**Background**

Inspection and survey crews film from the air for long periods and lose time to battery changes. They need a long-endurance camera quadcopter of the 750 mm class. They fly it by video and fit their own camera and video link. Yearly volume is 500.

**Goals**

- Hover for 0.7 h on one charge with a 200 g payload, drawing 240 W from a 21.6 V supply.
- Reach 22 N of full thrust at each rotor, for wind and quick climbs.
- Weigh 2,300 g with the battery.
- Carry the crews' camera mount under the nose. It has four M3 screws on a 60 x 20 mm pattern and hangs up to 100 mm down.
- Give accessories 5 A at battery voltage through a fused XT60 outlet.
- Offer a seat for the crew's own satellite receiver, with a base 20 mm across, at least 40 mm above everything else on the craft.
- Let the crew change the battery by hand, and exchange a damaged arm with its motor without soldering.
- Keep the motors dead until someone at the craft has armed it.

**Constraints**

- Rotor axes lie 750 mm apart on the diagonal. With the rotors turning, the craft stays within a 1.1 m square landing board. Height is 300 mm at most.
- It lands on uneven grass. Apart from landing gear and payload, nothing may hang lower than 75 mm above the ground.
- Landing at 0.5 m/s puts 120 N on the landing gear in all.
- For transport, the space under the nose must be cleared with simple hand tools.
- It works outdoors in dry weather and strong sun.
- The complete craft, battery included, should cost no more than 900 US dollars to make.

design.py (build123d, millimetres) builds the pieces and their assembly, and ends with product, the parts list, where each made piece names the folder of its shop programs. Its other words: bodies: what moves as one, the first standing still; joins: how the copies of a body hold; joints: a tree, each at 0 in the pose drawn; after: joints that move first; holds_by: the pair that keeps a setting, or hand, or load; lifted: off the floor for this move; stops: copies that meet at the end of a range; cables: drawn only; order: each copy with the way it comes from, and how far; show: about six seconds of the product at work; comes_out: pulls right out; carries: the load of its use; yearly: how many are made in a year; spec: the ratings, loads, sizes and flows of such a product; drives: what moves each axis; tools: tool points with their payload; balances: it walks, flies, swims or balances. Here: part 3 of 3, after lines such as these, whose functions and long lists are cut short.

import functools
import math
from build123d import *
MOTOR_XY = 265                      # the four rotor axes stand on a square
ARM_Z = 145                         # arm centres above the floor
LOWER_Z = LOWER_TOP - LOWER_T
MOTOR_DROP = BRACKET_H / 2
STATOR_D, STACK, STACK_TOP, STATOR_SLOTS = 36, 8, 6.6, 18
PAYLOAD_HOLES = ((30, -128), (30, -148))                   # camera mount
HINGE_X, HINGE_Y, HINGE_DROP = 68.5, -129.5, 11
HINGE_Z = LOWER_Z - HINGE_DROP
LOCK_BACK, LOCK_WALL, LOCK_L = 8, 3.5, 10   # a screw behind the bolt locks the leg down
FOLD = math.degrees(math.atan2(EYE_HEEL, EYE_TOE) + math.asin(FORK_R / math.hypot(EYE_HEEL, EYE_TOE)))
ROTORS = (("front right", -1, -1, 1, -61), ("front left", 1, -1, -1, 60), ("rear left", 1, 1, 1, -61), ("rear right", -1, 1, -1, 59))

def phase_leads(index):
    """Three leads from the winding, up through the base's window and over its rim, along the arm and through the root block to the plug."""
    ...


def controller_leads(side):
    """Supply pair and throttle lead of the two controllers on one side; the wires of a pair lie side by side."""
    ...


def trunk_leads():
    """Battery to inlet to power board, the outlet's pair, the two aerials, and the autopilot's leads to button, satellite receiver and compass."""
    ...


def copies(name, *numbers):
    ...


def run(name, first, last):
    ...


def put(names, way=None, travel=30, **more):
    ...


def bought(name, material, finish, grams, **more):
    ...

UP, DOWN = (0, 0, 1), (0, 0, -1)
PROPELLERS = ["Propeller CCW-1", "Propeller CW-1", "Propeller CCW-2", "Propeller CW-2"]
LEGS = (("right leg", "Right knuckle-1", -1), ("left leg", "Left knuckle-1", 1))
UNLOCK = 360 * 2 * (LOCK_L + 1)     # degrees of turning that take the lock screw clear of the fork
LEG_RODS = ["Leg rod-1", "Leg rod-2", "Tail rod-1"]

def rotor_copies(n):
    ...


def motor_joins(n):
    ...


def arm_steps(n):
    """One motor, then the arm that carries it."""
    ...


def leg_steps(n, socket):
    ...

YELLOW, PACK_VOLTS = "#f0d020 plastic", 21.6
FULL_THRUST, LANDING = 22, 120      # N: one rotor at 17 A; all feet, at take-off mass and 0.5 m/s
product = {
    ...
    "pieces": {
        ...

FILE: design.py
        "Mast pin": bought("slotted spring pin ISO 8752 2 x 8", "spring steel", "blackened steel", 0.12),
    },
    "bodies": {
        "frame": ["Lower plate-1"],
        **{f"{name} rotor": rotor_copies(n) for n, (name, *_) in enumerate(ROTORS, 1)},
        **{name: [knuckle, f"Leg sleeve-{n}", f"Leg rod-{n}", f"Foot-{n}"] for n, (name, knuckle, _) in enumerate(LEGS, 1)},
        **{f"{name} lock": [f"Lock screw-{n}"] for n, (name, *_) in enumerate(LEGS, 1)},
    },
    "joins": [
        *(join for n in range(1, 5) for join in motor_joins(n)),
        *(join for n, socket in enumerate(("Right knuckle-1", "Left knuckle-1", "Tail bracket-1"), 1) for join in (
            [f"Leg sleeve-{n}", socket, "glue"], [LEG_RODS[n - 1], f"Leg sleeve-{n}", "glue"], [f"Foot-{n}", LEG_RODS[n - 1], "press"])),
        ["Mast pin-1", "Mast base-1", "press"], ["Mast rod-1", "Mast ferrule-1", "glue"], ["Mast disc-1", "Mast rod-1", "glue"],
        ["Outlet-1", "Panel board-1", "solder"], ["Safety button-1", "Panel board-1", "solder"],
        ["Main socket-1", "Power board-1", "solder"], ["Panel socket-1", "Power board-1", "solder"],
        ["Autopilot pad-1", "Upper plate-1", "glue"], ["Autopilot-1", "Autopilot pad-1", "glue"],
        ["Satellite receiver-1", "Upper plate-1", "glue"], ["Compass-1", "Upper plate-1", "glue"],
        ["Battery pad-1", "Battery cradle-1", "glue"], ["Roof pad-1", "Upper plate-1", "glue"],
        *([copy, "Battery tray-1", "glue"] for copy in ("Radio receiver-1", *run("Aerial", 1, 2))),
        ["Battery plug-1", "Battery inlet-1", "press"], ["Main plug-1", "Main socket-1", "press"], ["Panel plug-1", "Panel socket-1", "press"],
        *([f"{plug}-{n}", f"{socket}-{n}", "press"] for plug, socket in (("Supply plug", "Supply socket"), ("Motor plug", "Speed controller")) for n in range(1, 5)),
        *(["Battery strap-1", post, "tie"] for post in run("Tray post", 3, 4)), ["Cable tie-1", "Upper plate-1", "tie"],
        *([grommet, "Upper plate-1", "snap"] for grommet in run("Side grommet", 1, 2)), ["Radio grommet-1", "Lower plate-1", "snap"],
    ],
    "joints": [
        *({"name": f"{name} rotor", "type": "hinge", "on": "frame", "moves": f"{name} rotor", "at": [sx * MOTOR_XY, sy * MOTOR_XY, ARM_Z - MOTOR_DROP - STACK_TOP],
           "axis": [0, 0, 1]} for name, sx, sy, _, _ in ROTORS),
        # The lock screw passes both cheeks and the eye's thread: a skidding landing's 4 N m shears it with 50 MPa. It comes out only to
        # fold the leg for transport, where the lock nut's friction keeps the leg.
        *({"name": f"{name} lock", "type": "screw", "on": name, "moves": f"{name} lock", "at": [side * HINGE_X, HINGE_Y + LOCK_BACK, HINGE_Z], "axis": [side, 0, 0],
           "pitch": 0.5, "range": [0, UNLOCK], "comes_out": True} for name, _, side in LEGS),
        *({"name": f"{name} fold", "type": "hinge", "on": "frame", "moves": name, "at": [side * HINGE_X, HINGE_Y, HINGE_Z], "axis": [-1, 0, 0],
           "range": [0, round(FOLD, 1)], "after": {f"{name} lock": UNLOCK}, "holds_by": [f"Leg fork-{n}", knuckle], "lifted": True}
          for n, (name, knuckle, side) in enumerate(LEGS, 1)),
    ],
    "stops": [stop for n, (name, knuckle, _) in enumerate(LEGS, 1) for stop in (
        {"joint": f"{name} fold", "at": 0, "between": [knuckle, "Lower plate-1"]},
        {"joint": f"{name} fold", "at": round(FOLD, 1), "between": [knuckle, f"Leg fork-{n}"]})],
    # Direct drive at 330 rpm/V, 0.029 N m/A: 9 A for good, 17 A at the peak.
    # With the payload a rotor hovers at 2900 rpm, 6.9 N and 0.15 N m; the controllers end at 5200 rpm, 22 N and 0.47 N m.
    "drives": [{"joint": f"{name} rotor", "by": [f"Stator core-{n}", f"Magnet ring-{n}"], "rated": 0.26, "peak": 0.49, "speed": 5200 * 6, "brake": False}
               for n, (name, *_) in enumerate(ROTORS, 1)],
    "tools": [{"on": "Lower plate-1", "at": [0, (PAYLOAD_HOLES[0][1] + PAYLOAD_HOLES[1][1]) / 2, LOWER_Z], "payload_kg": 0.2}],
    "carries": [{"on": ["Lower plate-1"], "newtons": LANDING}],
    "balances": True,
    # 21.6 V rail: protected pack (100 A) > XT90 plug and inlet (the hard disconnect) > 12 AWG pair > XT90 on the power board > its
    #   80 A fuse and current shunt; 11 A in hover, 71 A at the peak. The autopilot lands the craft at 19 V, well before the pack cuts off.
    #   Each motor: XT30 on the power board > 16 AWG pair > its 40 A speed controller > MR30 > three 18 AWG phases through the arm, 17 A at the peak.
    #   Outlet: 5 A fuse in a holder under the plug window > XT30 > 18 AWG pair > panel board > XT60 on the case.
    # 5 V rail: 2 A fuse > step-down regulator on the power board, 3 A > six-core lead (with the pack's voltage and current) > autopilot, 0.5 A in all.
    #   Autopilot > one throttle lead to each speed controller; a three-core lead to the radio and a six-core lead to the satellite receiver, which it feeds.
    #   Satellite receiver > four-core lead > compass, which the autopilot corrects by the measured current. Radio receiver > two coaxial leads > aerials.
    # Safety button: panel board > two-core lead > autopilot
    # The motors have no brakes or encoders: the controllers read back-EMF and brake electrically.
    "cables": [*(lead for index in range(4) for lead in phase_leads(index)), *controller_leads(-1), *controller_leads(1), *trunk_leads()],
    # Machine screws without a lock nut go in with medium thread locker, but for the legs' lock screws. Each lead gets its keyed plug in its own
    # sub-assembly. For service the canopy comes off and the main, panel and signal plugs are pulled from above; the upper plate then lifts off
    # with all that stands on it, and arms, controllers and power board unplug one by one.
    "order": [
        put("Lower plate-1"), put("Radio grommet-1", UP),
        put(run("Leg fork", 1, 2), DOWN), put(run("Fork screw", 1, 4), UP),
        {"group": "power", "steps": [put("Power board-1"), put(["Main socket-1", "Panel socket-1", *run("Supply socket", 1, 4)], UP)]},
        put(run("Board screw", 1, 4), DOWN), put(run("Board sleeve", 1, 4), UP), put("@power", UP), put(run("Board nut", 1, 4), UP),
        put(run("Speed controller", 1, 4), UP), put(copies("Supply plug", 1, 3), (-1, 0, 0), 10), put(copies("Supply plug", 2, 4), (1, 0, 0), 10),
        put(run("Plate spacer", 1, 8), UP), put(run("Lower screw", 9, 16), DOWN),
        *(step for n in range(1, 5) for step in arm_steps(n)),
        put("Chin-1", UP, 50), put(run("Chin screw", 1, 3), DOWN),
        {"group": "tray", "steps": [*leg_steps(3, "Tail bracket-1"), put("Battery tray-1", UP), put(run("Tail screw", 1, 3), UP),
                                    put(run("Tray post", 1, 4), UP), put(run("Tray screw", 5, 8), DOWN), put(["Radio receiver-1", *run("Aerial", 1, 2)], DOWN),
                                    put("Battery cradle-1", UP), put("Battery pad-1", (0, 1, 0), 150)]},
        put("@tray", DOWN, 60), put(run("Tray screw", 1, 4), UP, 40),
        put(run("Motor plug", 1, 2), (0, -1, 0), 8), put(run("Motor plug", 3, 4), (0, 1, 0), 8),
        {"group": "top", "steps": [put("Upper plate-1"), put(run("Side grommet", 1, 2), UP), put("Roof pad-1", DOWN),
                                   put([*run("Deck post", 1, 4), "Battery inlet-1"], UP), put([*run("Deck screw", 1, 4), *run("Inlet screw", 1, 2)], DOWN)]},
        put("@top", UP, 40), put(run("Upper screw", 1, 10), UP), put("Main plug-1", UP), put("Cable tie-1", in_place="tied"),
        *(step for n, (name, knuckle, side) in enumerate(LEGS, 1) for step in (
            {"group": name, "steps": leg_steps(n, knuckle)}, put(f"@{name}", DOWN), put(f"Hinge bolt-{n}", (side, 0, 0)), put(f"Hinge nut-{n}", (-side, 0, 0), 10),
            put(f"Lock screw-{n}", (side, 0, 0)))),
        put(["Autopilot pad-1", "Satellite receiver-1", "Compass-1"], UP), put("Autopilot-1", UP),
        {"group": "panel", "steps": [put("Panel board-1"), put(["Outlet-1", "Safety button-1"], UP), put("Case-1", UP)]},
        {"group": "mast", "steps": [put("Mast base-1"), put("Mast ferrule-1", UP), put("Mast pin-1", (0, 1, 0)), put("Mast rod-1", UP), put("Mast disc-1", UP)]},
        {"group": "deck", "steps": [put("Deck-1"), put(run("Case sleeve", 1, 4), UP), put("@panel", UP), put(run("Case screw", 1, 4), DOWN),
                                    put("@mast", UP), put(run("Mast screw", 1, 2), DOWN)]},
        put("@deck", UP), put(run("Deck screw", 5, 8), UP), put("Panel plug-1", UP),
        put("Canopy-1", UP, 50), put(run("Canopy screw", 1, 6), UP),
        put(PROPELLERS, DOWN), put(run("Clamp plate", 1, 4), DOWN), put(run("Propeller screw", 1, 8), DOWN),
        put("Battery-1", (0, 1, 0), 230), put("Battery strap-1", in_place="threaded"), put("Battery plug-1", (0, 1, 0)),
    ],
    "show": [{"move": {f"{name} rotor": sense * (turns + (extra if sense < 0 else 0)) * 360 for name, _, _, sense, _ in ROTORS}, "seconds": seconds, "steady": True}
             for turns, extra, seconds in ((1, 0, 1.2), (5, 0, 2), (8, 2, 2), (9, 2, 1))],
    "spec": {"grams": 2300, "volts": PACK_VOLTS, "watts": 240, "run_hours": 0.7,
             "loads": [{"on": f"Motor bracket-{n}", "newtons": FULL_THRUST, "way": [0, 0, 1]} for n in range(1, 5)]},
}
